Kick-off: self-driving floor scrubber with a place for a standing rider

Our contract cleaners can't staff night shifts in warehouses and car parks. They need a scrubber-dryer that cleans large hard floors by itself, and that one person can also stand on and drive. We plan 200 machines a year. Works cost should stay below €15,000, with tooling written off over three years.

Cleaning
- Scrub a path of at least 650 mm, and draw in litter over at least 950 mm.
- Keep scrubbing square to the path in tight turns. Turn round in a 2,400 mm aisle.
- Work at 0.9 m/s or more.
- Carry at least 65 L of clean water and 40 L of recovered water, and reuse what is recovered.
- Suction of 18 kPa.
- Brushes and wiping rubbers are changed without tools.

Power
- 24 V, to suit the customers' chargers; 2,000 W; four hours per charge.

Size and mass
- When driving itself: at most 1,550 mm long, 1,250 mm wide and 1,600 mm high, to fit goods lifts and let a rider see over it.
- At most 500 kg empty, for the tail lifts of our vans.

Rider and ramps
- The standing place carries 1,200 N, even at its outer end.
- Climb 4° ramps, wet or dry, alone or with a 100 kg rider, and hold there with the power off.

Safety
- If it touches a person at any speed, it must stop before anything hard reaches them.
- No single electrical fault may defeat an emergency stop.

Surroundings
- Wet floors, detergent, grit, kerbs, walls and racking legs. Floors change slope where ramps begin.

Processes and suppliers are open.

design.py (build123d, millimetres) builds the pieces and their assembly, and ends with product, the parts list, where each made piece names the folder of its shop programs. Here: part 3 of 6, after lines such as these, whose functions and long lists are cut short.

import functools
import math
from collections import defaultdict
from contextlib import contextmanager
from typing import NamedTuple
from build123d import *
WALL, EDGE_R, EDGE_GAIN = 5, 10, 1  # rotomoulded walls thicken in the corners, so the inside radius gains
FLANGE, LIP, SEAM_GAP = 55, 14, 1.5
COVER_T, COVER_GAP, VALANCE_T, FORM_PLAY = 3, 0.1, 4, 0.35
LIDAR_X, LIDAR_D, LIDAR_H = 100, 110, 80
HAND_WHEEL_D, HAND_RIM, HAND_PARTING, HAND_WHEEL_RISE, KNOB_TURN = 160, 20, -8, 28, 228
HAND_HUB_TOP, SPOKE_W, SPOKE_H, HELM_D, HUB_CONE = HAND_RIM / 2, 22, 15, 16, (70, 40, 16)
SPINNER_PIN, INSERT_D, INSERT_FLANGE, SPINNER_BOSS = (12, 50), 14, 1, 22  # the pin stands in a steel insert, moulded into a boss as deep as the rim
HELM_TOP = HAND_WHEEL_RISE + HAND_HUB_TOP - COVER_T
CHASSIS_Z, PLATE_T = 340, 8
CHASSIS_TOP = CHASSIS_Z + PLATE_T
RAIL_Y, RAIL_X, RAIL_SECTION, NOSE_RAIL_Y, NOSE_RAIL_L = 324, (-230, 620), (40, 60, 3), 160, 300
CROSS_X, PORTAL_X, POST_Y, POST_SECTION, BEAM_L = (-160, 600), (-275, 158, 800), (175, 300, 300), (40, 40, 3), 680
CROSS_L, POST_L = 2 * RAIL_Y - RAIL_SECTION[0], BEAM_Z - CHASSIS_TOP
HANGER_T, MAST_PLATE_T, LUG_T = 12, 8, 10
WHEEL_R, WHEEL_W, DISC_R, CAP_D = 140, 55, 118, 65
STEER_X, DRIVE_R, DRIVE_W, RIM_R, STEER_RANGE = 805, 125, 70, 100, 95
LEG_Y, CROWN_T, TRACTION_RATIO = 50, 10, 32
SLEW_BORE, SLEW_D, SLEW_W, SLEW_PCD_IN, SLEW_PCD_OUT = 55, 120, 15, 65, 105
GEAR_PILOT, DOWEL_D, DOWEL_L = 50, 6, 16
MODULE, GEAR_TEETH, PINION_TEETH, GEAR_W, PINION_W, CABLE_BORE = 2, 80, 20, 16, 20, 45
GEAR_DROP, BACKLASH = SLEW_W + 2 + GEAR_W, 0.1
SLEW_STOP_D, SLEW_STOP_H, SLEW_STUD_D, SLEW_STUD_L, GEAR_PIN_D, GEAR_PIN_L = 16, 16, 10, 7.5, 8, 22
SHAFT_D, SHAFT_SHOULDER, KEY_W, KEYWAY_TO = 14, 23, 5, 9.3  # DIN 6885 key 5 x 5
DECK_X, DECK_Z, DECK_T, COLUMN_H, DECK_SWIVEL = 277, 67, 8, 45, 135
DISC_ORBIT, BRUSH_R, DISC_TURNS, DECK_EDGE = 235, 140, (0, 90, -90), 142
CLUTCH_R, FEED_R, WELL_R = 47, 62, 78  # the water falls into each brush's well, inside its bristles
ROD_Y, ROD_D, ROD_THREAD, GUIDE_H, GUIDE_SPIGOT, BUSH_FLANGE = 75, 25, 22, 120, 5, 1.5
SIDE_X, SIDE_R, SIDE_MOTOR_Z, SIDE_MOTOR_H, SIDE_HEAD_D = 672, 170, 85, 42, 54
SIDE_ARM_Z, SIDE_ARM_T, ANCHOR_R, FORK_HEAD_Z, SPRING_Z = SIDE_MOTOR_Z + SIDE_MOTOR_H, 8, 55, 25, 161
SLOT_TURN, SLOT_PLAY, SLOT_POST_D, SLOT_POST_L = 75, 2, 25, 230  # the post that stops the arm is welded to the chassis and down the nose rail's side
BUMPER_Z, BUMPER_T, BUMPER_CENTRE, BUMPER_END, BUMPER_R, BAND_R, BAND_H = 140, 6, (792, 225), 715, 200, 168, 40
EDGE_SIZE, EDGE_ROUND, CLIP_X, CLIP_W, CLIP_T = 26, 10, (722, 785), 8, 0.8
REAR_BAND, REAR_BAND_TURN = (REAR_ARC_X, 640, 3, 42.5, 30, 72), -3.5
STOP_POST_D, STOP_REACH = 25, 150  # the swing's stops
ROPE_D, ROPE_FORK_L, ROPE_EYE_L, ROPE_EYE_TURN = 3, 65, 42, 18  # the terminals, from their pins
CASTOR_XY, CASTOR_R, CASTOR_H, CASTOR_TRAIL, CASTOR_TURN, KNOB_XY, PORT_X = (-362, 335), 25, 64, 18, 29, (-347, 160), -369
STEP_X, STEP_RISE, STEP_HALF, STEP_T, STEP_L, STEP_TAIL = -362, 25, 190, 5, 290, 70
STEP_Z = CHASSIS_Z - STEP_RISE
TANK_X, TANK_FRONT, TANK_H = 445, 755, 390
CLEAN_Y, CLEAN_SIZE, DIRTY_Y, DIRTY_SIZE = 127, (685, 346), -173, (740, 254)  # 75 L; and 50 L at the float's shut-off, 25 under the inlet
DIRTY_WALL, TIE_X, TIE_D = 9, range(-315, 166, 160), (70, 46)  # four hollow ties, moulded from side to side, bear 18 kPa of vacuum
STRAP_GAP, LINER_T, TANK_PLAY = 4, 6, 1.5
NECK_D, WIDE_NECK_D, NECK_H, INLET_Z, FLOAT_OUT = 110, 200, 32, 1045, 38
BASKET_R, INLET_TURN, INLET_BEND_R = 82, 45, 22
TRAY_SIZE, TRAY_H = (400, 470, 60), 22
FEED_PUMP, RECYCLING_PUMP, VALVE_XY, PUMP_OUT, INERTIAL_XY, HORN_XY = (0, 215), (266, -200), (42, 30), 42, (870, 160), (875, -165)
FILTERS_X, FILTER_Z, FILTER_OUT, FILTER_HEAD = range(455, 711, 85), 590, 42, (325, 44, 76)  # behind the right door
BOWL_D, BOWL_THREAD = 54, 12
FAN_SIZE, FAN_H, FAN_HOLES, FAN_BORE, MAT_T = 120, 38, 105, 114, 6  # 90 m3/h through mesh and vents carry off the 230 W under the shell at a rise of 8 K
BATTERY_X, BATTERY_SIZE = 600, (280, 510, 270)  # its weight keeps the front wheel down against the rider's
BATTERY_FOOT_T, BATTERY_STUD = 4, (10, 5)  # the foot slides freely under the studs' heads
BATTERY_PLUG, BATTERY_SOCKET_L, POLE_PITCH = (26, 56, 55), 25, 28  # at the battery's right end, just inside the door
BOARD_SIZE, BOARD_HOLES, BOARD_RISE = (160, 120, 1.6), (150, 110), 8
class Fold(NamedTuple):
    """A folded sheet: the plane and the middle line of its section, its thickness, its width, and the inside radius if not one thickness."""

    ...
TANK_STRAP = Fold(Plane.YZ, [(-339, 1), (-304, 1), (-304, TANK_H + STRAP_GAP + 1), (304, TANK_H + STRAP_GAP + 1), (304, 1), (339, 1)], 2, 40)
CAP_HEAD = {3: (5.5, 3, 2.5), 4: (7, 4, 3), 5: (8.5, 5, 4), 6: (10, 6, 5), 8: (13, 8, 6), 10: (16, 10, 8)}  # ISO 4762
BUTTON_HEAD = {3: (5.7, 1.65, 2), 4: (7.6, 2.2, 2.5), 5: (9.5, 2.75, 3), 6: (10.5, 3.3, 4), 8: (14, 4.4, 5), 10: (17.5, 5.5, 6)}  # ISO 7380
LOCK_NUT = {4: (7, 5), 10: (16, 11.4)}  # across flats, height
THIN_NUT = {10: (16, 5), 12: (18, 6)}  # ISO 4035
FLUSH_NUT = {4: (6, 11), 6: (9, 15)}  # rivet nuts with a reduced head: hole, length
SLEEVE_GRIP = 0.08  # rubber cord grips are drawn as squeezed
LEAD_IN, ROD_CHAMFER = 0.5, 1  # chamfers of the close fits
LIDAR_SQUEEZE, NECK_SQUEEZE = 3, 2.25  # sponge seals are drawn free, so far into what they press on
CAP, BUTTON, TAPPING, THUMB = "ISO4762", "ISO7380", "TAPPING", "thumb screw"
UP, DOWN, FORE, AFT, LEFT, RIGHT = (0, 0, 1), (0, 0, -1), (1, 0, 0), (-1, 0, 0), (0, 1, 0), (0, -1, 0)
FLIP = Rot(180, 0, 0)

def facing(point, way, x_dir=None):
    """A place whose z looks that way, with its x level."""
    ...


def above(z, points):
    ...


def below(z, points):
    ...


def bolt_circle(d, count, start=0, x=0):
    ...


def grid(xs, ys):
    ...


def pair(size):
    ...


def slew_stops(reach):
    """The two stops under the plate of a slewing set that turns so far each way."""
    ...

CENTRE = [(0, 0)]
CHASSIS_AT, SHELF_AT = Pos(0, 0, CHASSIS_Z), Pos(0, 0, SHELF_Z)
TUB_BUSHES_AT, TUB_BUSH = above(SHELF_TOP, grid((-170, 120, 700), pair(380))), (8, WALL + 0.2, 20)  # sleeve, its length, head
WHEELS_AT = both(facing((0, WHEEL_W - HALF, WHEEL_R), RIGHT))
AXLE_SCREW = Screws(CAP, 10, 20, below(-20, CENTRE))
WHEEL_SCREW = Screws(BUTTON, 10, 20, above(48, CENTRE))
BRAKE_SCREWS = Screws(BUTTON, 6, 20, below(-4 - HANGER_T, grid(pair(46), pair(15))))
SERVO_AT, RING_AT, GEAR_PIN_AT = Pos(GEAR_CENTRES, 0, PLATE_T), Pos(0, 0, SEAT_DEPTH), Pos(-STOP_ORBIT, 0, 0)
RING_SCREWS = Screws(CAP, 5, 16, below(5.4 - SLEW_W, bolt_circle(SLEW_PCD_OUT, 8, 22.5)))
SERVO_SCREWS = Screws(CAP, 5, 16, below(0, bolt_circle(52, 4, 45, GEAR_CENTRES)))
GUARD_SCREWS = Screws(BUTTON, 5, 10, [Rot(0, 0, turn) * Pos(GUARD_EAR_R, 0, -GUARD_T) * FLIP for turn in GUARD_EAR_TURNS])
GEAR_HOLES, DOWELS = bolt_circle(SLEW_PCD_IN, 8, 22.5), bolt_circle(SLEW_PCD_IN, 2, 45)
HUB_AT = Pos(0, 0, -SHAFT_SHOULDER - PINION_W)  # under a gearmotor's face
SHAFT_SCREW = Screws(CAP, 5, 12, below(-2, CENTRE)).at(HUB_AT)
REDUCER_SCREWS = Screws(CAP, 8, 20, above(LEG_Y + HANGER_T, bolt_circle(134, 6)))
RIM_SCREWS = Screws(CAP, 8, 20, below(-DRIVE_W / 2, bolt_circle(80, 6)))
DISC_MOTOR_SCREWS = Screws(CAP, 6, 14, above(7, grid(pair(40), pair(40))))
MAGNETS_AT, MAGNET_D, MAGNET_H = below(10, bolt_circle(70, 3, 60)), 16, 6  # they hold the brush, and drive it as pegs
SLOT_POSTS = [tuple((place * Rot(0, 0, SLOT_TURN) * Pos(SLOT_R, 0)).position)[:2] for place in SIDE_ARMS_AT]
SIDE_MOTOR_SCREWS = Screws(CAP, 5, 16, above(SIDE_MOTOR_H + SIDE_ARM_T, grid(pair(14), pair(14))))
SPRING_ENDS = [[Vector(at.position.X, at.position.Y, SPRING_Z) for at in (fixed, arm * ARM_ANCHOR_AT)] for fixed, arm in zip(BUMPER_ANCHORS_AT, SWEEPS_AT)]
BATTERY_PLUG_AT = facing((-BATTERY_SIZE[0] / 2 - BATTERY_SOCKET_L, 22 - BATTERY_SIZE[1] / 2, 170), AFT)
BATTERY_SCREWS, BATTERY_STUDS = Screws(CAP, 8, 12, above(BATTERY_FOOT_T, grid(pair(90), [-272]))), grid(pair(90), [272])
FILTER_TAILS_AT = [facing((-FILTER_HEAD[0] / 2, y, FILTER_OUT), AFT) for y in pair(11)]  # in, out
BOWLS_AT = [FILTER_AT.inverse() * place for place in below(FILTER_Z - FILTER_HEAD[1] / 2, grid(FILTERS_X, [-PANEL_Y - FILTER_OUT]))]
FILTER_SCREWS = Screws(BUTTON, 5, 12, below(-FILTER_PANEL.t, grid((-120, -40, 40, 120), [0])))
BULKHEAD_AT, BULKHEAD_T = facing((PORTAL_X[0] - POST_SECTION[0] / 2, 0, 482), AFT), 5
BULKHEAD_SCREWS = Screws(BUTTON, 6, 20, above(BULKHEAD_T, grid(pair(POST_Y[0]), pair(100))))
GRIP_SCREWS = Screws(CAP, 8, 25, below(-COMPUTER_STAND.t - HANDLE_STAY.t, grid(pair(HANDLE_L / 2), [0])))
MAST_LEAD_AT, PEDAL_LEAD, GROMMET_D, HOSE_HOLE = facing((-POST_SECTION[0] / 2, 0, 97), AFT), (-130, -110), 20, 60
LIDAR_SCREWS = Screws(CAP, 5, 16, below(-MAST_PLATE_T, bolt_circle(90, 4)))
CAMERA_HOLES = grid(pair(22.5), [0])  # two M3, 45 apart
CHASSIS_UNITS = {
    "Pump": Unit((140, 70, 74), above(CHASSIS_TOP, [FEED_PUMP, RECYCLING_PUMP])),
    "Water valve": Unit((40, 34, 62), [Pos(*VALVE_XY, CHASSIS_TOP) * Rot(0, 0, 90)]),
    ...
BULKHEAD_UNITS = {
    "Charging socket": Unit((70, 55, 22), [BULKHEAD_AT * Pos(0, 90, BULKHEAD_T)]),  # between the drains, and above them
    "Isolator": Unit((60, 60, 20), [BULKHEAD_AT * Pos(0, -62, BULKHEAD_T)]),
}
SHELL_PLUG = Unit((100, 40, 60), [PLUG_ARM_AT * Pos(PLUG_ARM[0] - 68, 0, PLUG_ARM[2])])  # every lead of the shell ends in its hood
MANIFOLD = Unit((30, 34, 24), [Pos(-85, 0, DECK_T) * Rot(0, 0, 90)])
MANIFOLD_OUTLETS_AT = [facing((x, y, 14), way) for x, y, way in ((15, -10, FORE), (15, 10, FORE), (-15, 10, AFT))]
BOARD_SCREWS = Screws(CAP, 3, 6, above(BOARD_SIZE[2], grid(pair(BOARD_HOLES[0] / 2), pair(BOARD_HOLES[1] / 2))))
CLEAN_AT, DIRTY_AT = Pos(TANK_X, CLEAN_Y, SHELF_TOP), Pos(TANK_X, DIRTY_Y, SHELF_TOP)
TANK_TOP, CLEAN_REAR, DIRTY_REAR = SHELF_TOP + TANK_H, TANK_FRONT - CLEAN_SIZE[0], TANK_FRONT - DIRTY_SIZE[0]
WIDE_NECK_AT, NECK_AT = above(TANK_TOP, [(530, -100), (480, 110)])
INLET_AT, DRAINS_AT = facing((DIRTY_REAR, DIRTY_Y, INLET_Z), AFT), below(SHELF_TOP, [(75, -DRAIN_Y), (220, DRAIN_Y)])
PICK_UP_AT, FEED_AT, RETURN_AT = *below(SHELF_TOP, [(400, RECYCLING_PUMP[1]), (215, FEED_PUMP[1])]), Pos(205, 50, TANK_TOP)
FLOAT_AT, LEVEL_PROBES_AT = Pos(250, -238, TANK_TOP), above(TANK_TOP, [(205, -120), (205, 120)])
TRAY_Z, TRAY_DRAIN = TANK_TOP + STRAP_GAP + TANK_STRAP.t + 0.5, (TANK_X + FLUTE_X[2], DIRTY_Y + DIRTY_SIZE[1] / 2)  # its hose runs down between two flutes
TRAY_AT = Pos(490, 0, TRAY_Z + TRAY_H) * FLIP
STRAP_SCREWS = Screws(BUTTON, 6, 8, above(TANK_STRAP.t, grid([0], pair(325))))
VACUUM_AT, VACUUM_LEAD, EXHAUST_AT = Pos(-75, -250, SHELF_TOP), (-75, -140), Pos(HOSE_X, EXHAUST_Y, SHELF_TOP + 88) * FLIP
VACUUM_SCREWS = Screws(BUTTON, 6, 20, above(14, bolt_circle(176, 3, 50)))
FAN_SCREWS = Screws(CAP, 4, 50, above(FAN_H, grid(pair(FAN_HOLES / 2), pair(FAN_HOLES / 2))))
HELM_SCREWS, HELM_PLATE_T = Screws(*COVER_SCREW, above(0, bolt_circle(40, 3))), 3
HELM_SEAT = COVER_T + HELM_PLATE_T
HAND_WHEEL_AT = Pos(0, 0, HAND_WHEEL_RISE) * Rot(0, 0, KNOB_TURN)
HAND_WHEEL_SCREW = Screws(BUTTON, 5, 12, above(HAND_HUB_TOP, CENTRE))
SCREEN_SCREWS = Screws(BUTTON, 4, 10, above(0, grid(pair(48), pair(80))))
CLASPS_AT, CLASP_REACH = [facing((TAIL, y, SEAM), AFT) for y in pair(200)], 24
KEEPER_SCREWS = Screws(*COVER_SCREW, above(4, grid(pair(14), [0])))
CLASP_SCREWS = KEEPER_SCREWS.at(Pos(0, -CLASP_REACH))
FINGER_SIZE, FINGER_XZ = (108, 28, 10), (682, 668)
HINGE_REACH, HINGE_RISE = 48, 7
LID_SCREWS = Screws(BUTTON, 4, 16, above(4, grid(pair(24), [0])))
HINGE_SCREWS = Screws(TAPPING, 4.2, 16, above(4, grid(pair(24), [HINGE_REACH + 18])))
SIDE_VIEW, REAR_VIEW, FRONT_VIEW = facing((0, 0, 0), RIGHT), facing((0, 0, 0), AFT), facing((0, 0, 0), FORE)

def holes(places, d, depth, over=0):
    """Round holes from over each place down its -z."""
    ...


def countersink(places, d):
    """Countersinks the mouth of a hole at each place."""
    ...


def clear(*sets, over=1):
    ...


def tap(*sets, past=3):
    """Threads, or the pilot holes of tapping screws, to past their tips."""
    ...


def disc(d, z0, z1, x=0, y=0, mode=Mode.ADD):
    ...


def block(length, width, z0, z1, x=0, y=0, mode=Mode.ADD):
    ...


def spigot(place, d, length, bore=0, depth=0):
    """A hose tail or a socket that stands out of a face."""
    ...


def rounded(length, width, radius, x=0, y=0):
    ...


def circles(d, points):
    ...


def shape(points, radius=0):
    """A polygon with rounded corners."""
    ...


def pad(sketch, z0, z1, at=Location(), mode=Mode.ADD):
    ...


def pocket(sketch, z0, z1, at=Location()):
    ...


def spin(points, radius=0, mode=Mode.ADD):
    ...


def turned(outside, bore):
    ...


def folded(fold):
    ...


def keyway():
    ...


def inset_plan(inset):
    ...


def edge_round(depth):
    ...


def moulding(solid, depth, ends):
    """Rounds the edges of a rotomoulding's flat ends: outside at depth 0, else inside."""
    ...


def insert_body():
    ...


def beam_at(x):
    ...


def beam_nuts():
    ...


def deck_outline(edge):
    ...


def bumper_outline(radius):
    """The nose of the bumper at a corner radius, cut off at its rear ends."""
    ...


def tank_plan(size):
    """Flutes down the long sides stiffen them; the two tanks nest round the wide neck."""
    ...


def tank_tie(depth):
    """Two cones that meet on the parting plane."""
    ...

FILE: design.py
def tank_body(size, depth):
    with BuildPart() as body:
        with BuildSketch(Plane.XY.offset(depth)):
            add(tank_plan(size))
            if depth:
                offset(amount=-depth)
        extrude(amount=TANK_H - 2 * depth)
        if size == DIRTY_SIZE:
            add([facing((x, 0, TANK_H / 2), LEFT, UP) * tank_tie(depth) for x in TIE_X], mode=Mode.SUBTRACT)
            mouths = body.edges(Select.NEW).filter_by(GeomType.LINE, reverse=True).filter_by(lambda edge: abs(edge.center().Y) > size[1] / 4)
            fillet(mouths, edge_round(depth))
    return moulding(body.part, depth, (0, -1))


def neck_hole(d, place):
    return circles(d - 6, [(place.position.X, place.position.Y)])


def tank(size, wall, place, mouth):
    home = place.inverse()
    with BuildPart() as vessel:
        add(tank_body(size, 0))
        add(tank_body(size, wall), mode=Mode.SUBTRACT)
        pocket(mouth, TANK_H - wall - 1, TANK_H + 1)
        for places, d in (([INLET_AT, FLOAT_AT, *DRAINS_AT], 48), ([PICK_UP_AT, FEED_AT, RETURN_AT, *LEVEL_PROBES_AT], 20)):
            holes([home * port for port in places], d, wall + 1, 1)
    return vessel.part


def clean_mouth():
    return neck_hole(NECK_D, CLEAN_AT.inverse() * NECK_AT)


def dirty_mouth():
    return neck_hole(WIDE_NECK_D, DIRTY_AT.inverse() * WIDE_NECK_AT)


def make_clean_tank():
    return tank(CLEAN_SIZE, WALL, CLEAN_AT, clean_mouth())


def make_recovery_tank():
    return tank(DIRTY_SIZE, DIRTY_WALL, DIRTY_AT, dirty_mouth())


def tray_form(depth):
    """The spill tray, bottom up and with the skirt that is trimmed off; or the room in it."""
    length, width, radius = TRAY_SIZE
    with BuildPart() as form:
        extrude(Pos(0, 0, -15) * rounded(length - 2 * depth, width - 2 * depth, radius - depth), TRAY_H + 15 - depth, taper=5)
        fillet(form.edges().group_by(Axis.Z)[-1], 8 - depth)
    return form.part


def tray_openings():
    return Sketch() + [neck_hole(d + 14, TRAY_AT.inverse() * place) for d, place in ((WIDE_NECK_D, WIDE_NECK_AT), (NECK_D, NECK_AT))]


def make_spill_tray():
    with BuildPart() as tray:  # lies under the whole hatch, and drains below the chassis
        add(tray_form(0))
        add(tray_form(COVER_T), mode=Mode.SUBTRACT)
        split(bisect_by=Plane.XY)
        pocket(tray_openings(), 0, TRAY_H)
        holes([TRAY_AT.inverse() * Pos(*TRAY_DRAIN, TRAY_Z + COVER_T)], 14, COVER_T)
    return tray.part


def make_tank_strap():
    with BuildPart() as strap:
        folded(TANK_STRAP)
        clear(STRAP_SCREWS)
    return strap.part


def make_control_board():
    length, width, t = BOARD_SIZE
    with BuildPart() as board:
        block(length, width, 0, t)
        holes(BOARD_SCREWS.places, 3.2, t)
    return board.part


# ---------------------------------------------------------------- standard parts


def hexagon(across, z0, z1, mode=Mode.ADD):
    pad(shape(bolt_circle(across / math.cos(math.pi / 6), 6)), z0, z1, mode=mode)


def make_screw(kind, d, length):
    with BuildPart() as screw:
        r, tip = d / 2, 0.8 * d if kind == TAPPING else min(0.12 * d, 0.6)
        shank = [(0, -length), (0.1 * d if kind == TAPPING else r - tip, -length), (r, tip - length), (r, 0)]
        head, high, key = {CAP: CAP_HEAD, BUTTON: BUTTON_HEAD, TAPPING: {4.2: (8, 3.4, 2.5)}, THUMB: {5: (20, 12, 0)}}[kind][d]
        crown = {
            CAP: [(head / 2, 0), (head / 2, 0.9 * high), (head / 2 - 0.1 * high, high)],
            BUTTON: [(head / 2, 0), (head / 2, 0.15 * high), (0.4 * head, 0.62 * high), (0.22 * head, high)],
            TAPPING: [(head / 2, 0), (head / 2, 0.58 * high), (0.33 * head, high)],
            THUMB: [(d, 0), (d, high - 5), (head / 2, high - 5), (head / 2, high)],
        }[kind]
        spin(shank + crown + [(0, high)])
        if key:
            hexagon(key, 0.45 * high, high, Mode.SUBTRACT)
    return screw.part


def make_lock_nut(d):
    across, high = LOCK_NUT[d]
    with BuildPart() as nut:
        hexagon(across, 0, 0.74 * high)
        disc(0.9 * across, 0, high)
        disc(d, 0, high, mode=Mode.SUBTRACT)
    return nut.part


def stepped(steps, bore=0):
    """A round part from (diameter, from, to) steps."""
    with BuildPart() as part:
        for d, z0, z1 in steps:
            disc(d, z0, z1)
        if bore:
            disc(bore, -500, 500, mode=Mode.SUBTRACT)
    return part.part


def make_washer(bore, d, t):
    return stepped([(d, 0, t)], bore)


def make_shoulder_screw(d, length, thread, thread_length):
    with BuildPart() as screw:
        add(stepped([(thread, -thread_length, 0), (d, 0, length), (1.5 * d, length, length + 0.7 * d)]))
        hexagon(d / 2, length + 0.3 * d, length + d, Mode.SUBTRACT)
    return screw.part


def make_rivet_nut():
    return stepped([(18, 0, SEAM_GAP), (9, -16, 0)], 6)


def make_spinner_insert():
    with BuildPart() as insert:
        add(insert_body())
        disc(INSERT_D + 5, 0, INSERT_FLANGE)
        holes(above(INSERT_FLANGE, CENTRE), 10, HAND_RIM)
    return insert.part


def make_flush_nut(d):
    hole, length = FLUSH_NUT[d]
    return stepped([(hole, -length, 0)], d)  # drawn without its small head and the bulge that setting gives it


def make_thin_nut(d):
    across, high = THIN_NUT[d]
    with BuildPart() as nut:
        hexagon(across, 0, high)
        disc(d, 0, high, mode=Mode.SUBTRACT)
    return nut.part


def make_dowel(d, length):
    with BuildPart() as pin:
        disc(d, 0, length)
        chamfer(pin.edges().filter_by(GeomType.CIRCLE), 0.6)
    return pin.part


def make_tub_bush():
    d, length, head = TUB_BUSH
    return stepped([(d, 0, length), (head, length, length + 2)], 6.2)


def make_slewing_stop():
    with BuildPart() as stop:
        disc(SLEW_STUD_D, -SLEW_STUD_L, 0)
        disc(SLEW_STOP_D, 0, SLEW_STOP_H)
        hexagon(6, SLEW_STOP_H - 5, SLEW_STOP_H, Mode.SUBTRACT)
    return stop.part


def make_stop_post():
    return stepped([(12, -PLATE_T, 0), (STOP_POST_D, 0, 50)])


def make_fairlead():
    with BuildPart() as eye:
        disc(12, 0, PLATE_T)
        hexagon(19, -6, 0)
        spin([(0, -6), (8, -6), (4.5, -4), (2.5, 0), (2.5, PLATE_T), (0, PLATE_T)], mode=Mode.SUBTRACT)
    return eye.part


def make_fork_head():
    with BuildPart() as fork:
        block(24, 33, 0, FORK_HEAD_Z + 12)
        block(24, 20.6, 12, FORK_HEAD_Z + 12, mode=Mode.SUBTRACT)
        disc(12, -18, 0)
        holes([facing((0, 20, FORK_HEAD_Z), LEFT)], 10.2, 40)
    return fork.part


def make_rope_fork():
    with BuildPart() as fork:
        pad(rounded(22, 35, 10, 0, 6.5), -16.5, 16.5, SIDE_VIEW)
        block(22, 20.6, -11, 16, mode=Mode.SUBTRACT)
        spin([(0, 20), (6, 20), (6, 28), (3.2, 33), (3.2, ROPE_FORK_L), (0, ROPE_FORK_L)])
        holes([facing((0, 20, 0), LEFT)], 10.2, 40)
    return fork.part


def make_rope_eye():
    with BuildPart() as eye:  # thimble, rope and ferrule are drawn as one
        pad(circles(22, CENTRE) + shape([(-10, 4), (10, 4), (3, 28), (-3, 28)]), -2.5, 2.5, SIDE_VIEW)
        pad(rounded(10, 7, 3), 26, ROPE_EYE_L)
        holes([facing((0, 5, 0), LEFT)], 12.1, 10)
    return eye.part


def make_sweep_spring():
    length = (SPRING_ENDS[0][1] - SPRING_ENDS[0][0]).length
    with BuildPart() as spring:
        disc(16, 14, length - 14)
        disc(11.6, 16.2, length - 16.2, mode=Mode.SUBTRACT)
        hook = shape([(-5.2, 15), (-5.2, -3), (-3, -5.2), (5, -5.2), (5, -3), (-2, -3), (-3, -2), (-3, 15)])
        for end in (Location(), Pos(0, 0, length) * FLIP):
            pad(hook, -1.1, 1.1, end * SIDE_VIEW)
    return spring.part


def make_edge_trim(slot, wall):
    length, width, radius = slot[:3]
    with BuildPart() as trim:
        for lap, z0, z1 in ((2, -2, 0), (0, 0, wall), (2, wall, wall + 2)):
            pad(rounded(length + 2 * lap, width + 2 * lap, radius + lap) - rounded(length - 6, width - 6, radius - 3), z0, z1)
    return trim.part


def make_finger_cup():
    length, width, radius = FINGER_SIZE
    with BuildPart() as cup:
        for lap, z0, z1 in ((2.5, 0, 2), (0, -24, 0), (1, -WALL - 2, -WALL)):
            pad(rounded(length + 2 * lap, width + 2 * lap, radius + lap), z0, z1)
        pocket(rounded(length - 6, width - 6, radius - 3), -21, 2)
    return cup.part


def make_seam_seal():
    with BuildPart() as seal:  # drawn as squeezed from 2
        pad(inset_plan(FLANGE - 7) - inset_plan(FLANGE + 2), 0, SEAM_GAP)
        pad(inset_plan(FLANGE + 0.2) - inset_plan(FLANGE + 2), -4, 0)
    return seal.part


def toggle(base):
    """The shut lever of a draw latch, and its loop, which reaches along y over the keeper."""
    pad(shape([(-44, base), (-10, base), (-10, 11), (-30, 13), (-44, 8)]), -8, 8, Plane.YZ.location)
    pad(rounded(19, 48, 4, 0, CLASP_REACH - 19) - rounded(14, 43, 2, 0, CLASP_REACH - 19), 5, 7.5)


def keeper_hook(base):
    pad(shape([(-8, base), (1.6, base), (1.6, 11.5), (5.5, 11.5), (5.5, 14), (-3, 14)]), -4.5, 4.5, Plane.YZ.location)


def make_seam_clasp():
    with BuildPart() as clasp:
        pad(rounded(38, 26, 9, 0, -CLASP_REACH), 0, 4)
        toggle(4)
        clear(CLASP_SCREWS)
    return clasp.part


def make_clasp_keeper():
    with BuildPart() as keeper:
        pad(rounded(38, 18, 8), 0, 4)
        keeper_hook(4)
        clear(KEEPER_SCREWS)
    return keeper.part


def band_seat(y):
    """Hollows a latch's foot to the band's curve."""
    radius = REAR_BAND[1] + REAR_BAND[2]
    holes([facing((20, y, -radius), FORE)], 2 * radius, 40)


def make_band_latch():
    with BuildPart() as latch:
        pad(rounded(24, 30, 3, 0, -CLASP_REACH), -2, 1.5)
        toggle(1.5)
        band_seat(0)
    return latch.part


def make_band_keeper():
    with BuildPart() as keeper:
        pad(rounded(24, 18, 3), -2, 1.5)
        keeper_hook(1.5)
        band_seat(-CLASP_REACH)
    return keeper.part


def make_pot_magnet():
    return stepped([(MAGNET_D, 0, MAGNET_H), (6, -10, 0)])


def make_standoff():
    with BuildPart() as standoff:
        hexagon(5.5, 0, BOARD_RISE)
        disc(3, -5, 0)
        disc(3, 2, BOARD_RISE, mode=Mode.SUBTRACT)
    return standoff.part


def make_grommet(hole, wall):
    return stepped([(hole + 3, -2, 0), (hole, 0, wall), (hole + 6, wall, wall + 2)], hole - 7)


def make_cord_grip(bore):
    return stepped([(15 + SLEEVE_GRIP, -10, 0), (19, 0, 3)], bore)


def make_guide_bush():
    bore, length = ROD_D + 0.1, 20
    with BuildPart() as bush:  # sold 0.15 oversize, drawn as pressed in
        turned([(14 - LEAD_IN, -length), (14, LEAD_IN - length), (14, 0), (17.5, 0), (17.5, BUSH_FLANGE)], [(bore / 2, -length), (bore / 2, BUSH_FLANGE)])
        countersink(above(BUSH_FLANGE, CENTRE) + below(-length, CENTRE), bore)
    return bush.part


def make_wheel_bearing_inner():
    return stepped([(33.6, 0, 15)], 25)


def make_wheel_bearing_outer():
    with BuildPart() as race:
        spin([(22, 0), (26, 0), (26, 15), (22, 15), (22, 14.7), (16.85, 14.7), (16.85, 0.3), (22, 0.3)])
    return race.part


def make_slewing_outer_ring():
    with BuildPart() as race:
        spin([(42.75, 0), (SLEW_D / 2, 0), (SLEW_D / 2, -SLEW_W), (42.75, -SLEW_W), (42.75, -11.5), (46.75, -7.5), (42.75, -3.5)])
        holes(RING_SCREWS.places, 9.5, 0, 6)
        clear(RING_SCREWS)
    return race.part


def make_slewing_inner_ring():
    with BuildPart() as race:
        spin([(SLEW_BORE / 2, 0), (42.25, 0), (42.25, -3.5), (42.5, -3.5), (46.5, -7.5), (42.5, -11.5), (42.25, -11.5), (42.25, -SLEW_W), (SLEW_BORE / 2, -SLEW_W)])
        holes(above(0, GEAR_HOLES), 5, SLEW_W)
    return race.part


def star_knob(d, high):
    disc(0.45 * d, 0, high - 12)
    disc(d, high - 12, high)
    holes(above(high, bolt_circle(1.15 * d, 6)), 0.36 * d, 12)


def make_clamp_knob():
    with BuildPart() as knob:
        star_knob(50, 30)
        disc(8, -15, 0)
    return knob.part


def make_castor_knob():
    with BuildPart() as knob:
        star_knob(40, 26)
        disc(10, 0, 26, mode=Mode.SUBTRACT)
    return knob.part


def make_shell_knob():
    with BuildPart() as knob:
        star_knob(32, 26)
        add(stepped([(22, 0, 3), (6, -25, 0)]))
    return knob.part


def make_grab_handle():
    x = GRIP_SCREWS.places[1].position.X
    with BuildPart() as handle:
        with BuildLine():
            FilletPolyline((-x, 0, 3), (-x, 0, 42), (x, 0, 42), (x, 0, 3), radius=22)
        sweep(Pos(-x, 0, 3) * circles(18, CENTRE))
        tap(GRIP_SCREWS)
    return handle.part


def make_hinge_lid_leaf():
    with BuildPart() as leaf:
        pad(rounded(70, HINGE_REACH, 5, 0, HINGE_REACH / 2 - 8), 0, 4)
        block(30, 12, 0, 4, 0, HINGE_REACH - 6)
        with Locations(facing((0, HINGE_REACH, HINGE_RISE), FORE)):
            disc(12, -15, 15)
            disc(5, -34, 34)
        clear(LID_SCREWS)
    return leaf.part


def make_hinge_base_leaf():
    with BuildPart() as leaf:
        pad(rounded(70, 20, 5, 0, HINGE_REACH + 18), 0, 4)
        for x in pair(25):
            block(19.8, 16, 0, 4, x, HINGE_REACH + 8)
            with Locations(facing((x, HINGE_REACH, HINGE_RISE), FORE)):
                disc(12, -9.9, 9.9)
        holes([facing((35, HINGE_REACH, HINGE_RISE), FORE)], 5.1, 70)
        clear(HINGE_SCREWS)
    return leaf.part


# ---------------------------------------------------------------- wheels and brushes


def make_wheel_centre():
    with BuildPart() as centre:
        rim = [(DISC_R - 6, 0), (DISC_R, 0), (DISC_R, WHEEL_W), (DISC_R - 6, WHEEL_W), (DISC_R - 9, 44)]
        groove = [(25.98, 47.5), (26.8, 47.5), (26.8, 45), (25.98, 45)]  # for the hub cap's barb
        spin([(25.98, 3), (36, 3), (36, 34), (DISC_R - 8, 30), *rim, (40, 50), (25.98, 50), *groove, (25.98, 29), (23, 29), (23, 19), (25.98, 19)])  # seats for two 6205
        for turn in range(30, 390, 60):
            pocket(Rot(0, 0, turn) * shape([(52, -11), (105, -27), (105, 27), (52, 11)], 6), 38, WHEEL_W)
        with PolarLocations(99, 6):
            block(30, 6, 6, 36)
    return centre.part


def make_wheel_brake():
    with BuildPart() as brake:
        add(stepped([(158, -4, 22)], 76))
        disc(6, -30, -4, -72)  # hand release
        disc(14, -42, -30, -72)
        tap(BRAKE_SCREWS)
    return brake.part


def make_brake_disc():
    return stepped([(150, 22.2, 29)], 72)


def tyre(inner, outer, z0, z1):
    with BuildPart() as band:
        spin([(inner, z0), (outer, z0), (outer, z1), (inner, z1)])
        fillet(band.edges().filter_by(GeomType.CIRCLE).group_by(SortBy.RADIUS)[-1], 9)
    return band.part


def make_wheel_tyre():
    return tyre(DISC_R, WHEEL_R, 0, WHEEL_W)


def make_drive_rim():
    half = DRIVE_W / 2
    with BuildPart() as rim:
        spin([(20, -half), (RIM_R, -half), (RIM_R, half), (80, half), (80, 12 - half), (20, 12 - half)])
        clear(RIM_SCREWS)
    return rim.part


def make_drive_tyre():
    return tyre(RIM_R, DRIVE_R, -DRIVE_W / 2, DRIVE_W / 2)


def make_castor_stem():
    return stepped([(10, 0, 40), (28, -5, 0), (10, -9, -5), (16, -11, -9)])


def make_castor_fork():
    axle = CASTOR_R - CASTOR_H
    with BuildPart() as fork:
        disc(36, -8.9, -5.1)
        for y in (-12, 9.5):
            pad(shape([(12, -8), (-14, -8), (-CASTOR_TRAIL - 8, axle - 6), (8 - CASTOR_TRAIL, axle - 6)]), y, y + 2.5, Plane.XZ.location)
        with Locations(facing((-CASTOR_TRAIL, 0, axle), LEFT)):
            disc(6, -14, 14)
        disc(10.2, -10, 0, mode=Mode.SUBTRACT)
    return fork.part


def make_castor_wheel():
    with BuildPart() as wheel:
        half = [(3.1, 9.3), (8, 9.3), (9, 5), (17, 5), (18, 9), (CASTOR_R - 3, 9), (CASTOR_R, 5)]
        spin(half + [(r, -z) for r, z in half[::-1]])
    return wheel.part


def make_scrub_brush():
    floor = 0.2 - DECK_Z - DECK_T - HUB_AT.position.Z
    with BuildPart() as brush:
        back = [(BRUSH_R - 8, -6), (BRUSH_R - 8, 6), (BRUSH_R - 12, 10), (WELL_R + 5, 10), (WELL_R - 1, 22), (WELL_R - 5, 22), (WELL_R, 10)]
        spin([(WELL_R, -6), (WELL_R - 6, floor), (BRUSH_R, floor), (BRUSH_R - 12, -6), *back])
        with PolarLocations(100, 18):
            block(90, 4, floor, -8, mode=Mode.SUBTRACT)
        add(stepped([(2 * WELL_R + 2, -6, 6)], 2 * CLUTCH_R))  # the gimbal lets the brush rock with the floor, and passes the water
        holes(above(6, bolt_circle(2 * WELL_R - 24, 8)), 20, 12)
    return brush.part


def make_brush_clutch():
    with BuildPart() as clutch:
        add(stepped([(2 * CLUTCH_R + 6, -8, -6), (2 * CLUTCH_R, -6, 6), (2 * CLUTCH_R + 6, 6, 10)], 40.2))
        holes(MAGNETS_AT, MAGNET_D + 0.4, 0, MAGNET_H)
    return clutch.part


def make_deck_skirt():
    with BuildPart() as skirt:
        pad(deck_outline(DECK_EDGE + 2.5) - deck_outline(DECK_EDGE), 7 - DECK_Z, DECK_T)
        for z in (-2, DECK_T):
            pad(deck_outline(DECK_EDGE + 2.5) - deck_outline(DECK_EDGE - 10), z, z + 2)
    return skirt.part


def make_side_brush_hub():
    with BuildPart() as hub:
        spin([(SHAFT_D / 2, 0), (22, 0), (22, 8), (42, 8), (42, 30), (38, 36), (12, 36), (12, PINION_W), (SHAFT_D / 2, PINION_W)])
        keyway()
    return hub.part


def make_side_brush_bristles():
    floor = 0.2 - SIDE_MOTOR_Z - HUB_AT.position.Z
    with BuildPart() as bristles:  # free, they hang 8 lower: the floor bends their ends flat
        spin([(42, 10), (SIDE_R - 65, floor + 6), (SIDE_R - 48, floor), (SIDE_R, floor), (SIDE_R, floor + 2), (SIDE_R - 22, floor + 6), (42, 30)])
        with PolarLocations(SIDE_R - 50, 36):
            block(110, 3.5, floor, 30, mode=Mode.SUBTRACT)
    return bristles.part


def make_safety_edge():
    with BuildPart() as edge:
        pad(bumper_outline(BUMPER_R) - bumper_outline(BUMPER_R - EDGE_SIZE), (BUMPER_T - EDGE_SIZE) / 2, (BUMPER_T + EDGE_SIZE) / 2)
        rims = edge.edges().filter_by(Plane.XY).filter_by(lambda e: e.length > 30)
        fillet(rims, EDGE_ROUND)
        pocket(bumper_outline(BUMPER_R - 16), 0, BUMPER_T)
    return edge.part


def make_edge_clip():
    across = EDGE_SIZE + 2 * CLIP_T
    with BuildPart() as clip:  # keeps the safety edge's ends from peeling; drawn as sprung open by the rubber
        pad(rounded(across, across, EDGE_ROUND + CLIP_T) - rounded(EDGE_SIZE, EDGE_SIZE, EDGE_ROUND), -CLIP_W / 2, CLIP_W / 2)
        block(EDGE_SIZE, 2 * BUMPER_T, -CLIP_W, CLIP_W, -EDGE_SIZE / 2, mode=Mode.SUBTRACT)
    return clip.part


def make_earthing_whisker():
    return stepped([(5, 0, 7), (10, -5, 0), (4, -56, -5)])  # its fine trailing wire is left off


# ---------------------------------------------------------------- motors and actuators


def output_bore():
    spin([(0, -3), (20 - LEAD_IN, -3), (20, LEAD_IN - 3), (20, 0), (0, 0)])
    disc(17.1, -3, 20.1, mode=Mode.SUBTRACT)


def make_output_shaft():
    end = 0.5 - SHAFT_SHOULDER - PINION_W
    with BuildPart() as shaft:
        add(stepped([(17, -SHAFT_SHOULDER, 20), (SHAFT_D - 0.02, end, -SHAFT_SHOULDER)]))
        block(5, KEY_W - 0.02, end + 1.5, end + 17.5, 6.5)
        tap(SHAFT_SCREW)
    return shaft.part


def make_servo_gearmotor():
    with BuildPart() as case:
        disc(62, 0, 75)
        pad(rounded(60, 60, 7), 75, 170)
        disc(52, 170, 192)
        block(16, 22, 146, 166, 36)
        output_bore()
        tap(SERVO_SCREWS.within(SERVO_AT))
    return case.part


def make_disc_gearmotor():
    with BuildPart() as case:
        pad(rounded(98, 98, 9), 0, 7)
        spin([(0, 7), (46, 7), (46, 44), (42, 48), (42, 116), (44, 116), (44, 126), (38, 130), (0, 130)])
        block(20, 26, 10, 32, -50)
        output_bore()
        clear(DISC_MOTOR_SCREWS)
    return case.part


def make_side_gearmotor():
    with BuildPart() as case:
        disc(SIDE_HEAD_D, 0, SIDE_MOTOR_H)
        with Locations(facing((0, 0, 16), RIGHT)):
            disc(30, 20, 50)
            disc(50, 50, 140)
        output_bore()
        tap(SIDE_MOTOR_SCREWS)
    return case.part


def make_hub_reducer():
    with BuildPart() as case:
        add(stepped([(120, -12, LEG_Y - 10), (152, LEG_Y - 10, LEG_Y)], 16.1))
        disc(70.1, -12, 10.1, mode=Mode.SUBTRACT)
        tap(REDUCER_SCREWS)
    return case.part


def make_hub_flange():
    with BuildPart() as flange:
        add(stepped([(39.96, -29, -23), (100, -23, -12.1), (70, -12.1, 10)]))
        tap(RIM_SCREWS)
    return flange.part


def make_traction_stator():
    with BuildPart() as stator:
        add(stepped([(110, LEG_Y, 112)], 16.1))
        disc(65, LEG_Y + 7.9, 104.1, mode=Mode.SUBTRACT)
    return stator.part


def make_traction_rotor():
    return stepped([(16, 10.5, 131), (64, LEG_Y + 8, 104)])


def make_traction_brake():
    with BuildPart() as brake:
        add(stepped([(84, 112, 132)], 16.1))
        block(12, 14, 116, 121, 0, -46)
        block(12, 4, 116, 144, 0, -51)  # hand release
    return brake.part


def make_traction_encoder():
    return stepped([(40, 132, 140)])


def make_actuator_housing(shut):
    with BuildPart() as housing:
        pad(rounded(82, 44, 21, -19), 14, 44)
        block(20, 20, 0, 15)
        disc(34, 44, 102, -38)
        disc(33, 44, shut - 18)
        with Locations(Rot(90, 0, 0)):
            Cylinder(10, 20)
            Cylinder(5.1, 20, mode=Mode.SUBTRACT)
        disc(20.2, 42, shut, mode=Mode.SUBTRACT)
    return housing.part


def make_actuator_rod(shut):
    with BuildPart() as rod:
        disc(20, 44, shut + 10)
        holes([facing((0, 10, shut), LEFT)], 10.2, 20)
    return rod.part


def make_vacuum_motor():
    outlet = VACUUM_AT.inverse() * EXHAUST_AT
    with BuildPart() as motor:
        spin([(0, 11), (70, 11), (70, 14), (46, 14), (46, 105), (72, 112), (72, 180), (64, 188), (19, 188), (19, 215), (16, 215), (16, 150), (0, 150)])
        for place in VACUUM_SCREWS.places:
            disc(22, 0, 11, place.position.X, place.position.Y)  # rubber mounts
        with PolarLocations(79, 3, 50):
            block(40, 24, 11, 14)
        spigot(facing((-30, outlet.position.Y, 146), AFT), 56, -outlet.position.X)  # silencer
        spigot(outlet * Pos(0, 0, -40), 38, 40, 32, 20)
        clear(VACUUM_SCREWS)
    return motor.part


# ---------------------------------------------------------------- water parts


def foot(unit):
    length, width, _ = unit.size
    pad(rounded(length + 32, width, 5), 0, 3)
    clear(unit.screws)

def make_pump():
    unit = CHASSIS_UNITS["Pump"]
    length, width, high = unit.size
    with BuildPart() as pump:
        foot(unit)
        block(60, 40, 3, 20, -20)
        with Locations(facing((0, 0, high - width / 2), FORE)):
            disc(width - 10, -length / 2, 25)
            disc(width, 25, length / 2)
        spigot(facing((length / 2, 0, 40), FORE), 10, 18, 7, 20)
        spigot(Pos(PUMP_OUT, 0, high), 10, 18, 7, 30)
    return pump.part


def make_water_valve():
    unit = CHASSIS_UNITS["Water valve"]
    with BuildPart() as valve:
        foot(unit)
        block(*unit.size[:2], 3, unit.size[2])
        spigot(facing((0, -unit.size[1] / 2, 40), RIGHT), 16, 16, 7, 20)  # push-in socket
        spigot(Pos(0, 0, unit.size[2]), 10, 16, 7, 20)
    return valve.part


def make_drain_valve():
    with BuildPart() as valve:  # sits in a grommet, and pulls out with its hose
        add(stepped([(38, -60, -30), (HOSE_HOLE - 7 + SLEEVE_GRIP, -30, 7), (62, 7, 30)], 32))
        holes(above(30, bolt_circle(68, 10)), 11, 23)
    return valve.part


def make_filter_head():
    length, high, deep = FILTER_HEAD
    with BuildPart() as head:
        block(length, high, 0, deep)
        for place in FILTER_TAILS_AT:
            spigot(place, 10, 18, 7, length - 30)
        for place in BOWLS_AT:
            spigot(place, BOWL_D, BOWL_THREAD, 38, 4)
        tap(FILTER_SCREWS)
    return head.part


def make_filter_bowl():
    with BuildPart() as bowl:
        spin([(0, 170), (22, 170), (27, 160), (31, 0), (BOWL_D / 2, 0), (BOWL_D / 2, BOWL_THREAD + 1), (24, 158), (18, 166), (18, 2), (0, 2)])
    return bowl.part


def make_large_port():
    return stepped([(47.8, -5, 0), (60, 0, 5), (38, 5, 35)], 32)


def make_inlet_pipe():
    basket = INLET_AT.inverse() * WIDE_NECK_AT * Pos(0, 0, INLET_Z - TANK_TOP) * Rot(0, 0, INLET_TURN)
    bend = (WIDE_NECK_AT.position.Y - DIRTY_Y) / math.sin(math.radians(INLET_TURN))
    with BuildPart() as pipe:  # ends at the basket's window
        with BuildLine():
            FilletPolyline((0, 0, -DIRTY_WALL), *[(basket * Pos(-r, 0)).position for r in (bend, BASKET_R + 8)], radius=INLET_BEND_R)
        sweep(Pos(0, 0, -DIRTY_WALL) * (circles(36, CENTRE) - circles(32, CENTRE)))
        add(stepped([(47.8, -DIRTY_WALL, 0), (60, 0, 5), (38, 5, 35)], 32))
    return pipe.part


def make_debris_basket():
    with BuildPart() as basket:  # its mesh is drawn as slots
        r = BASKET_R
        spin([(0, -100), (r - 4, -100), (r, -60), (r, -2), (r + 5, -2), (r + 5, 0), (r - 2, 0), (r - 2, -60), (r - 6, -98), (0, -98)])
        folded(Fold(Plane.XZ, [(-r, 0), (-r, NECK_H - 5), (r, NECK_H - 5), (r, 0)], 4, 14, 15))  # bow handle, in line with the window
        holes([facing((-r - 2, 0, INLET_Z - TANK_TOP), AFT)], 46, 10)
        with GridLocations(12, 0, 9, 1):
            block(4, 100, -100, -98, mode=Mode.SUBTRACT)
        for turn in range(-120, 121, 20):
            pocket(Rot(0, 0, turn) * rounded(20, 6, 1, 85), -58, -12)
    return basket.part


def make_pick_up():
    with BuildPart() as pipe:  # draws from 70 over the floor, clear of the sludge; its mesh is drawn as slots
        add(stepped([(19, -200, -5), (19.8, -5, 0), (28, 0, 4), (24, 4, 50), (10, 50, 70)]))
        disc(7, -197, 70, mode=Mode.SUBTRACT)
        block(10, 8, 15, 45, 0, -15)  # the cock's lever
        with PolarLocations(5, 6):
            block(10, 1, -190, -78, mode=Mode.SUBTRACT)
    return pipe.part


def make_tray_drain():
    return stepped([(13.9, -3, COVER_T), (22, -3, -0.15), (10, -23, -3)], 8)


def make_neck_seal(d):
    return stepped([(d + 14, -2, 0), (d + 8, 0, COVER_T), (d + 16, COVER_T, COVER_T + 8)], d - 2 * NECK_SQUEEZE)


def make_small_port():
    return stepped([(19.8, -5, 0), (28, 0, 4), (10, 4, 24)], 7)


def make_level_probe():
    return stepped([(10, 25 - TANK_H, -8), (19.8, -8, 0), (32, 0, 16)])  # drawn as one with the boss that it screws into


def make_float_valve():
    with BuildPart() as valve:  # drawn as one with the boss that it screws into
        add(stepped([(44, -100, -10), (47.8, -10, 0), (60, 0, 5), (46, 5, FLOAT_OUT + 24)]))
        spigot(facing((-15, 0, FLOAT_OUT), AFT), 38, 40, 32, 15)
        disc(36, -96, FLOAT_OUT + 17, mode=Mode.SUBTRACT)
        block(14, 50, -94, -50, mode=Mode.SUBTRACT)
        spin([(13, -48), (18, -48), (18, -44), (13, -44)])  # the ball's seat
        with Locations((0, 0, -80)):
            Sphere(17)
    return valve.part


def make_filler_neck(d, bore):
    with BuildPart() as neck:
        add(stepped([(d - 6.4, -5, 0), (d + 14, 0, 4), (d, 4, NECK_H)], bore - 10))
        disc(bore, -2, NECK_H, mode=Mode.SUBTRACT)  # leaves a ledge for a basket
    return neck.part


def make_tank_cap(d, vent=0):
    top = NECK_H + 4
    with BuildPart() as cap:
        disc(d + 10, NECK_H - 12, top)
        disc(d, NECK_H - 12, NECK_H, mode=Mode.SUBTRACT)
        pad(rounded(d - 30, 12, 5), top, top + 12)
        if vent:
            holes([Pos(0, 25, top)], vent, 4)
    return cap.part


def make_strap_liner():
    with BuildPart() as liner:
        block(TANK_STRAP.width, CLEAN_SIZE[1] + DIRTY_SIZE[1] - 40, -LINER_T, 0)
    return liner.part


def make_water_nozzle():
    with BuildPart() as elbow:
        add(stepped([(12, -14, 0), (18, 0, 22)]))
        spigot(facing((0, 0, 14), AFT), 14, 20, 6)  # push-in socket
        disc(6, -14, 17, mode=Mode.SUBTRACT)
    return elbow.part


def make_manifold():
    length, width, high = MANIFOLD.size
    with BuildPart() as manifold:
        foot(MANIFOLD)
        block(length, width, 3, high)
        holes([facing((0, -width / 2, 16), RIGHT)], 7, width - 3)
        holes(MANIFOLD_OUTLETS_AT, 6, length / 2)
    return manifold.part


# ---------------------------------------------------------------- electrics


def plug_nose():
    return rounded(BATTERY_PLUG[0] - 6, BATTERY_PLUG[1] - 6, 2)


def plug_latch():
    """A sprung tongue on the plug, whose bead drops into a groove on the socket."""
    y = BATTERY_PLUG[1] / 2
    return Plane.YZ * shape([(y - 1, 20), (y - 1, 14), (y + 0.2, 14), (y + 0.2, -12), (y - 0.6, -13), (y - 0.6, -15), (y + 0.6, -19), (y + 3, -19), (y + 3, 20)])


def make_battery():
    length, width, high = BATTERY_SIZE
    with BuildPart() as battery:
        pad(rounded(length, width, 8), 0, high)
        pad(rounded(length - 50, width + 60, 8), 0, BATTERY_FOOT_T)
        pad(rounded(*BATTERY_PLUG[:2], 3), -BATTERY_SOCKET_L, 0, BATTERY_PLUG_AT)
        pocket(plug_nose(), -20, 0, BATTERY_PLUG_AT)
        extrude(BATTERY_PLUG_AT * plug_latch(), 9, both=True, mode=Mode.SUBTRACT)
        for x, y in BATTERY_STUDS:  # its far foot slides under two studs
            pocket(rounded(10.5, 40, 5, x, y + 14), 0, BATTERY_FOOT_T)
        clear(BATTERY_SCREWS)
    return battery.part


def make_battery_plug():
    thick, wide, length = BATTERY_PLUG
    with BuildPart() as plug:
        pad(rounded(thick, wide, 3), 0, length)
        pad(plug_nose(), -19, 0)
        extrude(plug_latch(), 8, both=True)
        pad(rounded(44, length - 6, 8, thick, length / 2) - rounded(32, length - 18, 4, thick, length / 2), -6, 6, SIDE_VIEW)  # pull handle
    return plug.part


def make_unit(unit, fins=0):
    length, width, high = unit.size
    with BuildPart() as case:
        foot(unit)
        pad(rounded(length, width, 4), 3, high)
        if fins:
            with GridLocations(0, width / (fins + 1), 1, fins):
                block(length - 36, width / (fins + 1) / 2, high - 8, high, 18, mode=Mode.SUBTRACT)
            block(12, width - 24, high - 9, high, 16 - length / 2, mode=Mode.SUBTRACT)  # keyed socket
    return case.part


def make_isolator():
    unit = BULKHEAD_UNITS["Isolator"]
    with BuildPart() as switch:
        add(make_unit(unit))
        pad(rounded(46, 12, 5), unit.size[2], unit.size[2] + 14)
        disc(40, -25, 0)
    return switch.part


def make_shell_plug():
    length, width, _ = SHELL_PLUG.size
    with BuildPart() as plug:  # socket and hood are drawn as one
        add(make_unit(SHELL_PLUG))
        pad(rounded(length + 4, width + 4, 6), 22, 28)
        block(5, width - 10, 28, 50, length / 2 + 2.5)  # the locking lever faces the hatch
    return plug.part


def make_charging_socket():
    unit = BULKHEAD_UNITS["Charging socket"]
    with BuildPart() as socket:
        add(make_unit(unit))
        length, width, high = unit.size
        pad(rounded(length - 4, width - 4, 6), high, high + 3)  # the flap, shut over the contacts
        with Locations(facing((0, width / 2, high - 1), FORE)):
            disc(8, -20, 20)
        disc(40, -25, 0)
    return socket.part


def make_horn():
    unit = CHASSIS_UNITS["Horn"]  # it sounds through the lidar's window
    with BuildPart() as horn:
        add(make_unit(unit))
        spin([(6, 25), (12, 25), (26, unit.size[2]), (6, unit.size[2])], mode=Mode.SUBTRACT)
    return horn.part


def make_front_lidar():
    unit = CHASSIS_UNITS["Front lidar"]
    with BuildPart() as lidar:
        foot(unit)
        pad(rounded(*unit.size[:2], 8), 3, 50)
        spin([(0, 50), (28, 50), (23, unit.size[2]), (0, unit.size[2])])
    return lidar.part


def make_cooling_fan():
    with BuildPart() as fan:  # frame and impeller are drawn as one
        pad(rounded(FAN_SIZE, FAN_SIZE, 6) - circles(FAN_BORE, CENTRE), 0, FAN_H)
        disc(46, 4, FAN_H)
        with PolarLocations(FAN_BORE / 3, 4, 45):
            block(FAN_BORE / 2, 5, FAN_H - 3, FAN_H)
        with Locations((0, 0, FAN_H / 2)), PolarLocations(37, 7):
            Box(34, 28, 1.5, rotation=(50, 0, 0))
        clear(FAN_SCREWS)
    return fan.part


def make_fan_filter():
    with BuildPart() as mat:  # its mesh is drawn as bars
        pad(rounded(FAN_SIZE, FAN_SIZE, 6) - circles(FAN_BORE, CENTRE), -MAT_T, 0)
        with GridLocations(8, 0, 13, 1):
            block(1, FAN_SIZE - 2, -MAT_T, 2 - MAT_T)
        clear(FAN_SCREWS)
    return mat.part


def make_lidar_base():
    with BuildPart() as base:
        disc(LIDAR_D, 0, 22)
        tap(LIDAR_SCREWS)
    return base.part


def make_lidar_window():
    with BuildPart() as window:
        spin([(0, 22), (LIDAR_D / 2, 22), (LIDAR_D / 2 - 1, LIDAR_H - 14), (0, LIDAR_H - 14)])
    return window.part


def make_lidar_cap():
    with BuildPart() as cap:
        disc(LIDAR_D - 2, LIDAR_H - 14, LIDAR_H)
        fillet(cap.edges().sort_by(Axis.Z)[-1], 9)
    return cap.part


def make_depth_camera():
    with BuildPart() as camera:
        pad(rounded(80, 20, 9), 0, 20)
        holes(above(20, grid((-25, 0, 25), [0])), 9, 1)
        holes(below(0, CAMERA_HOLES), 3, 6)
    return camera.part


def snap_stem(d, wall, length):
    """A stem for a round hole, with two sprung wings that catch behind the wall."""
    r, tip = d / 2, -wall - 0.8  # the gasket takes up the play
    disc(d - 0.2, -length, 0)
    for turn in (0, 180):
        side = Rot(0, 0, turn) * SIDE_VIEW
        pocket(shape([(r - 3, 3 - length), (r, 3 - length), (r, 0), (r - 3, 0)]), -2.5, 2.5, side)
        pad(shape([(r - 1.6, 2 - length), (r - 0.6, 2 - length), (r + 0.6, tip), (r - 0.4, tip)]), -1.5, 1.5, side)


def make_twin_sonar(wall):
    with BuildPart() as sonar:
        pad(rounded(60, 38, 18), 0, 7)
        fillet(sonar.edges().group_by(Axis.Z)[-1], 3)
        pocket(rounded(46, 24, 11), 4, 7)
        for x in pair(11):
            disc(16, 4, 6.5, x)
        snap_stem(20, wall, 22)
    return sonar.part


def make_round_sonar():
    with BuildPart() as sonar:
        add(stepped([(28, 0, 2.5), (16, 2.5, 3.5)]))
        snap_stem(20, WALL, 22)
    return sonar.part


def make_lamp_module(wall):
    with BuildPart() as lamp:
        disc(18, 0, 3)
        snap_stem(12, wall, 20)
    return lamp.part


def make_aerial():
    with BuildPart() as aerial:
        spin([(0, 0), (11, 0), (10, 10), (5, 16), (4, 32), (0, 33)])
        snap_stem(12, COVER_T, 18)
    return aerial.part


def make_helm_sensor():
    with BuildPart() as sensor:
        disc(54, -50, -HELM_SEAT)
        disc(HELM_D + 0.1, -42.1, 0, mode=Mode.SUBTRACT)
        tap(HELM_SCREWS)
    return sensor.part


def make_helm_shaft():
    with BuildPart() as shaft:
        disc(HELM_D, -42, HELM_TOP)
        block(4, HELM_D, HAND_WHEEL_RISE - 20, HELM_TOP, HELM_D / 2 + 0.5, mode=Mode.SUBTRACT)
        tap(HAND_WHEEL_SCREW.at(HAND_WHEEL_AT))
    return shaft.part


def make_touch_screen():
    with BuildPart() as screen:
        pad(rounded(108, 172, 6), -COVER_T - 14, -COVER_T)
        pad(rounded(83, 145, 8), -COVER_T, 0.5)
        tap(SCREEN_SCREWS)
    return screen.part


def make_stop_button():
    with BuildPart() as button:
        add(stepped([(20, -45, -16), (22, -16, 0), (30, 0, 8), (18, 8, 16), (40, 16, 28)]))
        fillet(button.edges().sort_by(Axis.Z)[-1], 6)
    return button.part


def make_key_switch():
    with BuildPart() as switch:
        add(stepped([(14, -28, -12), (16, -12, 0), (21, 0, 3)]))
        block(8, 2, -4, 3, mode=Mode.SUBTRACT)
    return switch.part


def make_horn_button():
    return stepped([(14, -24, -12), (16, -12, 0), (21, 0, 2), (14, 2, 3)])


# ---------------------------------------------------------------- build sheet: every copy's place, body and step

PLACES, BODIES, JOINS, ORDER = defaultdict(list), defaultdict(list, frame=[]), [], []
SIDES = ("right", "left")


def copy_of(piece, body, *places):
    names = [f"{piece}-{len(PLACES[piece]) + k + 1}" for k in range(len(places))]
    PLACES[piece] += places
    BODIES[body] += names
    return names


def way_of(place, sign=1):
    return [round(sign * v, 5) + 0.0 for v in Plane(place).z_dir]


def step(names, way=None, travel=60, **how):
    ORDER.append({"put": names, **({"from": list(way), "travel": travel} if way else {}), **how})


def fit(piece, body, places, way=None, travel=60, join=None, **how):
    """Puts copies in, from the way given or else each down its own z, and joins each to a copy that is there."""
    names = copy_of(piece, body, *(places if isinstance(places, list) else [places]))
    ways = defaultdict(list)
    for name, place in zip(names, PLACES[piece][-len(names) :]):
        ways[None if how else tuple(way or way_of(place))].append(name)
    for direction, batch in ways.items():
        step(batch, direction, travel, **how)
    JOINS.extend([name, *join] for name in names if join)
    return names[0]


def fit_unit(parts, way, travel):
    step([name for piece, body, place in parts for name in copy_of(piece, body, place)], way, travel)


def screw_name(kind, d, length):
    return {CAP: "Cap screw M", BUTTON: "Button screw M", TAPPING: "Tapping screw ", THUMB: "Thumb screw M"}[kind] + f"{d}x{length}"


def drive_in(screws, body="frame", singly=False):
    for places in [[place] for place in screws.places] if singly else [screws.places]:
        fit(screw_name(*screws[:3]), body, places, travel=screws.length + 2)


def set_nuts(d, places, host):
    fit(f"Flush nut M{d}", "frame", places, travel=20, join=(host, "crimp"))


@contextmanager
def group(name, way=None, travel=60, **how):
    """Steps that are built aside, and then put in as one."""
    start = len(ORDER)
    yield
    ORDER[start:] = [{"group": name, "steps": [{"put": ORDER[start]["put"]}, *ORDER[start + 1 :]]}]
    step(["@" + name], way, travel, **how)


def build_frame():
    weld = (fit("Chassis plate", "frame", CHASSIS_AT), "weld")
    ORDER[0] = {"put": ORDER[0]["put"]}
    rail_z = CHASSIS_Z - RAIL_SECTION[1] / 2
    fit("Side rail", "frame", [facing((RAIL_X[0], y, rail_z), FORE) for y in pair(RAIL_Y)], DOWN, join=weld)
    fit("Cross member", "frame", [facing((x, -CROSS_L / 2, rail_z), LEFT) for x in CROSS_X], DOWN, 80, weld)
    fit("Nose rail", "frame", [facing((RAIL_X[1], y, rail_z), FORE) for y in pair(NOSE_RAIL_Y)], DOWN, 80, weld)
    JOINS.extend([f"Nose rail-{k}", "Cross member-2", "weld"] for k in (1, 2))
    JOINS.extend([f"Cross member-{j}", f"Side rail-{k}", "weld"] for j, k in grid((1, 2), (1, 2)))
    fit("Slot post", "frame", above(CHASSIS_Z - SLOT_POST_L, SLOT_POSTS), DOWN, 80, weld)
    JOINS.extend([f"Slot post-{k}", f"Nose rail-{k}", "weld"] for k in (1, 2))
    fit("Wheel hanger", "frame", [place * Pos(0, 0, -4 - HANGER_T) * Rot(0, 0, turn) for place, turn in zip(WHEELS_AT, (0, 180))], DOWN, 80, weld)
    JOINS.extend([f"Wheel hanger-{k}", f"Side rail-{k}", "weld"] for k in (1, 2))
    fit("Platform lug", "frame", [facing((STEP_X, y, STEP_Z), RIGHT) for y in (-STEP_HALF - 1, STEP_HALF + 1 + LUG_T)], DOWN, join=weld)
    for x, half in zip(PORTAL_X, POST_Y):
        posts = [fit("Post", "frame", Pos(x, y, CHASSIS_TOP), join=weld) for y in pair(half)]
        beam = fit("Shelf beam", "frame", beam_at(x), UP)
        JOINS.extend([beam, post, "weld"] for post in posts)
        set_nuts(6, [place for place in beam_nuts() if abs(place.position.X - x) < POST_SECTION[0]], beam)
    for post, y in zip(("Post-1", "Post-2"), pair(POST_Y[0])):
        set_nuts(6, [place for place in BULKHEAD_SCREWS.at(BULKHEAD_AT).under(BULKHEAD_T) if place.position.Y * y > 0], post)


def build_rear_wheels():
    for side, at in zip(SIDES, WHEELS_AT):
        wheel, out = f"{side} wheel", way_of(at)
        axle = fit("Stub axle", "frame", at)
        fit("Washer M10", "frame", at * Pos(0, 0, -4 - HANGER_T) * FLIP, travel=10)
        drive_in(AXLE_SCREW.at(at))
        with group(wheel, out):
            fit_unit([("Wheel centre", wheel, at), ("Wheel tyre", wheel, at), ("Brake disc", wheel, at), ("Wheel brake", "frame", at)], out, 60)
            centre = BODIES[wheel][0]
            for z, sign in ((4, -1), (29, 1)):
                fit_unit([("Wheel bearing inner", "frame", at * Pos(0, 0, z)), ("Wheel bearing outer", wheel, at * Pos(0, 0, z))], way_of(at, sign), 40)
                JOINS.extend([[BODIES[wheel][-1], centre, "press"], [BODIES["frame"][-1], axle, "press"]])
                if sign < 0:
                    fit("Bearing spacer", "frame", at * Pos(0, 0, 19))
        fit("Washer M10", "frame", at * Pos(0, 0, 44))
        drive_in(WHEEL_SCREW.at(at))
        drive_in(BRAKE_SCREWS.at(at))
        fit("Hub cap", wheel, at * Pos(0, 0, 50), join=(centre, "snap"))


def close_shaft(face, body):
    fit("Shaft washer", body, face * HUB_AT * FLIP, travel=10)
    drive_in(SHAFT_SCREW.at(face), body)


def build_slewing_set(at, fixed, turning, pinion, reach):
    fit_unit([("Slewing outer ring", fixed, at * RING_AT), ("Slewing inner ring", turning, at * RING_AT)], DOWN, 30)
    race = BODIES[turning][-1]
    drive_in(RING_SCREWS.at(at * RING_AT), fixed)
    shaft = at * SERVO_AT * Rot(0, 0, 180 / PINION_TEETH)
    fit_unit([("Servo gearmotor", fixed, at * SERVO_AT), ("Servo shaft", pinion, shaft)], UP, 60)
    drive_in(SERVO_SCREWS.at(at), fixed)
    fit("Pinion", pinion, shaft * HUB_AT, DOWN, 30)
    close_shaft(shaft, pinion)
    fit("Slewing stop", fixed, [at * place for place in slew_stops(reach)], travel=20)
    with group(f"{turning} gear", DOWN, 40):
        seat = at * Pos(0, 0, -GEAR_DROP)
        gear = fit("Ring gear", turning, seat, join=(race, "press"))
        fit("Gear pin", turning, seat * GEAR_PIN_AT, travel=30, join=(gear, "press"))
    fit("Gear guard", fixed, at, DOWN)
    drive_in(GUARD_SCREWS.at(at), fixed)


def set_dowels(face, body, host):
    fit("Dowel", body, [face * place for place in above(-DOWEL_L / 2, DOWELS)], travel=20, join=(host, "press"))
    return BODIES[body][-len(DOWELS) :]
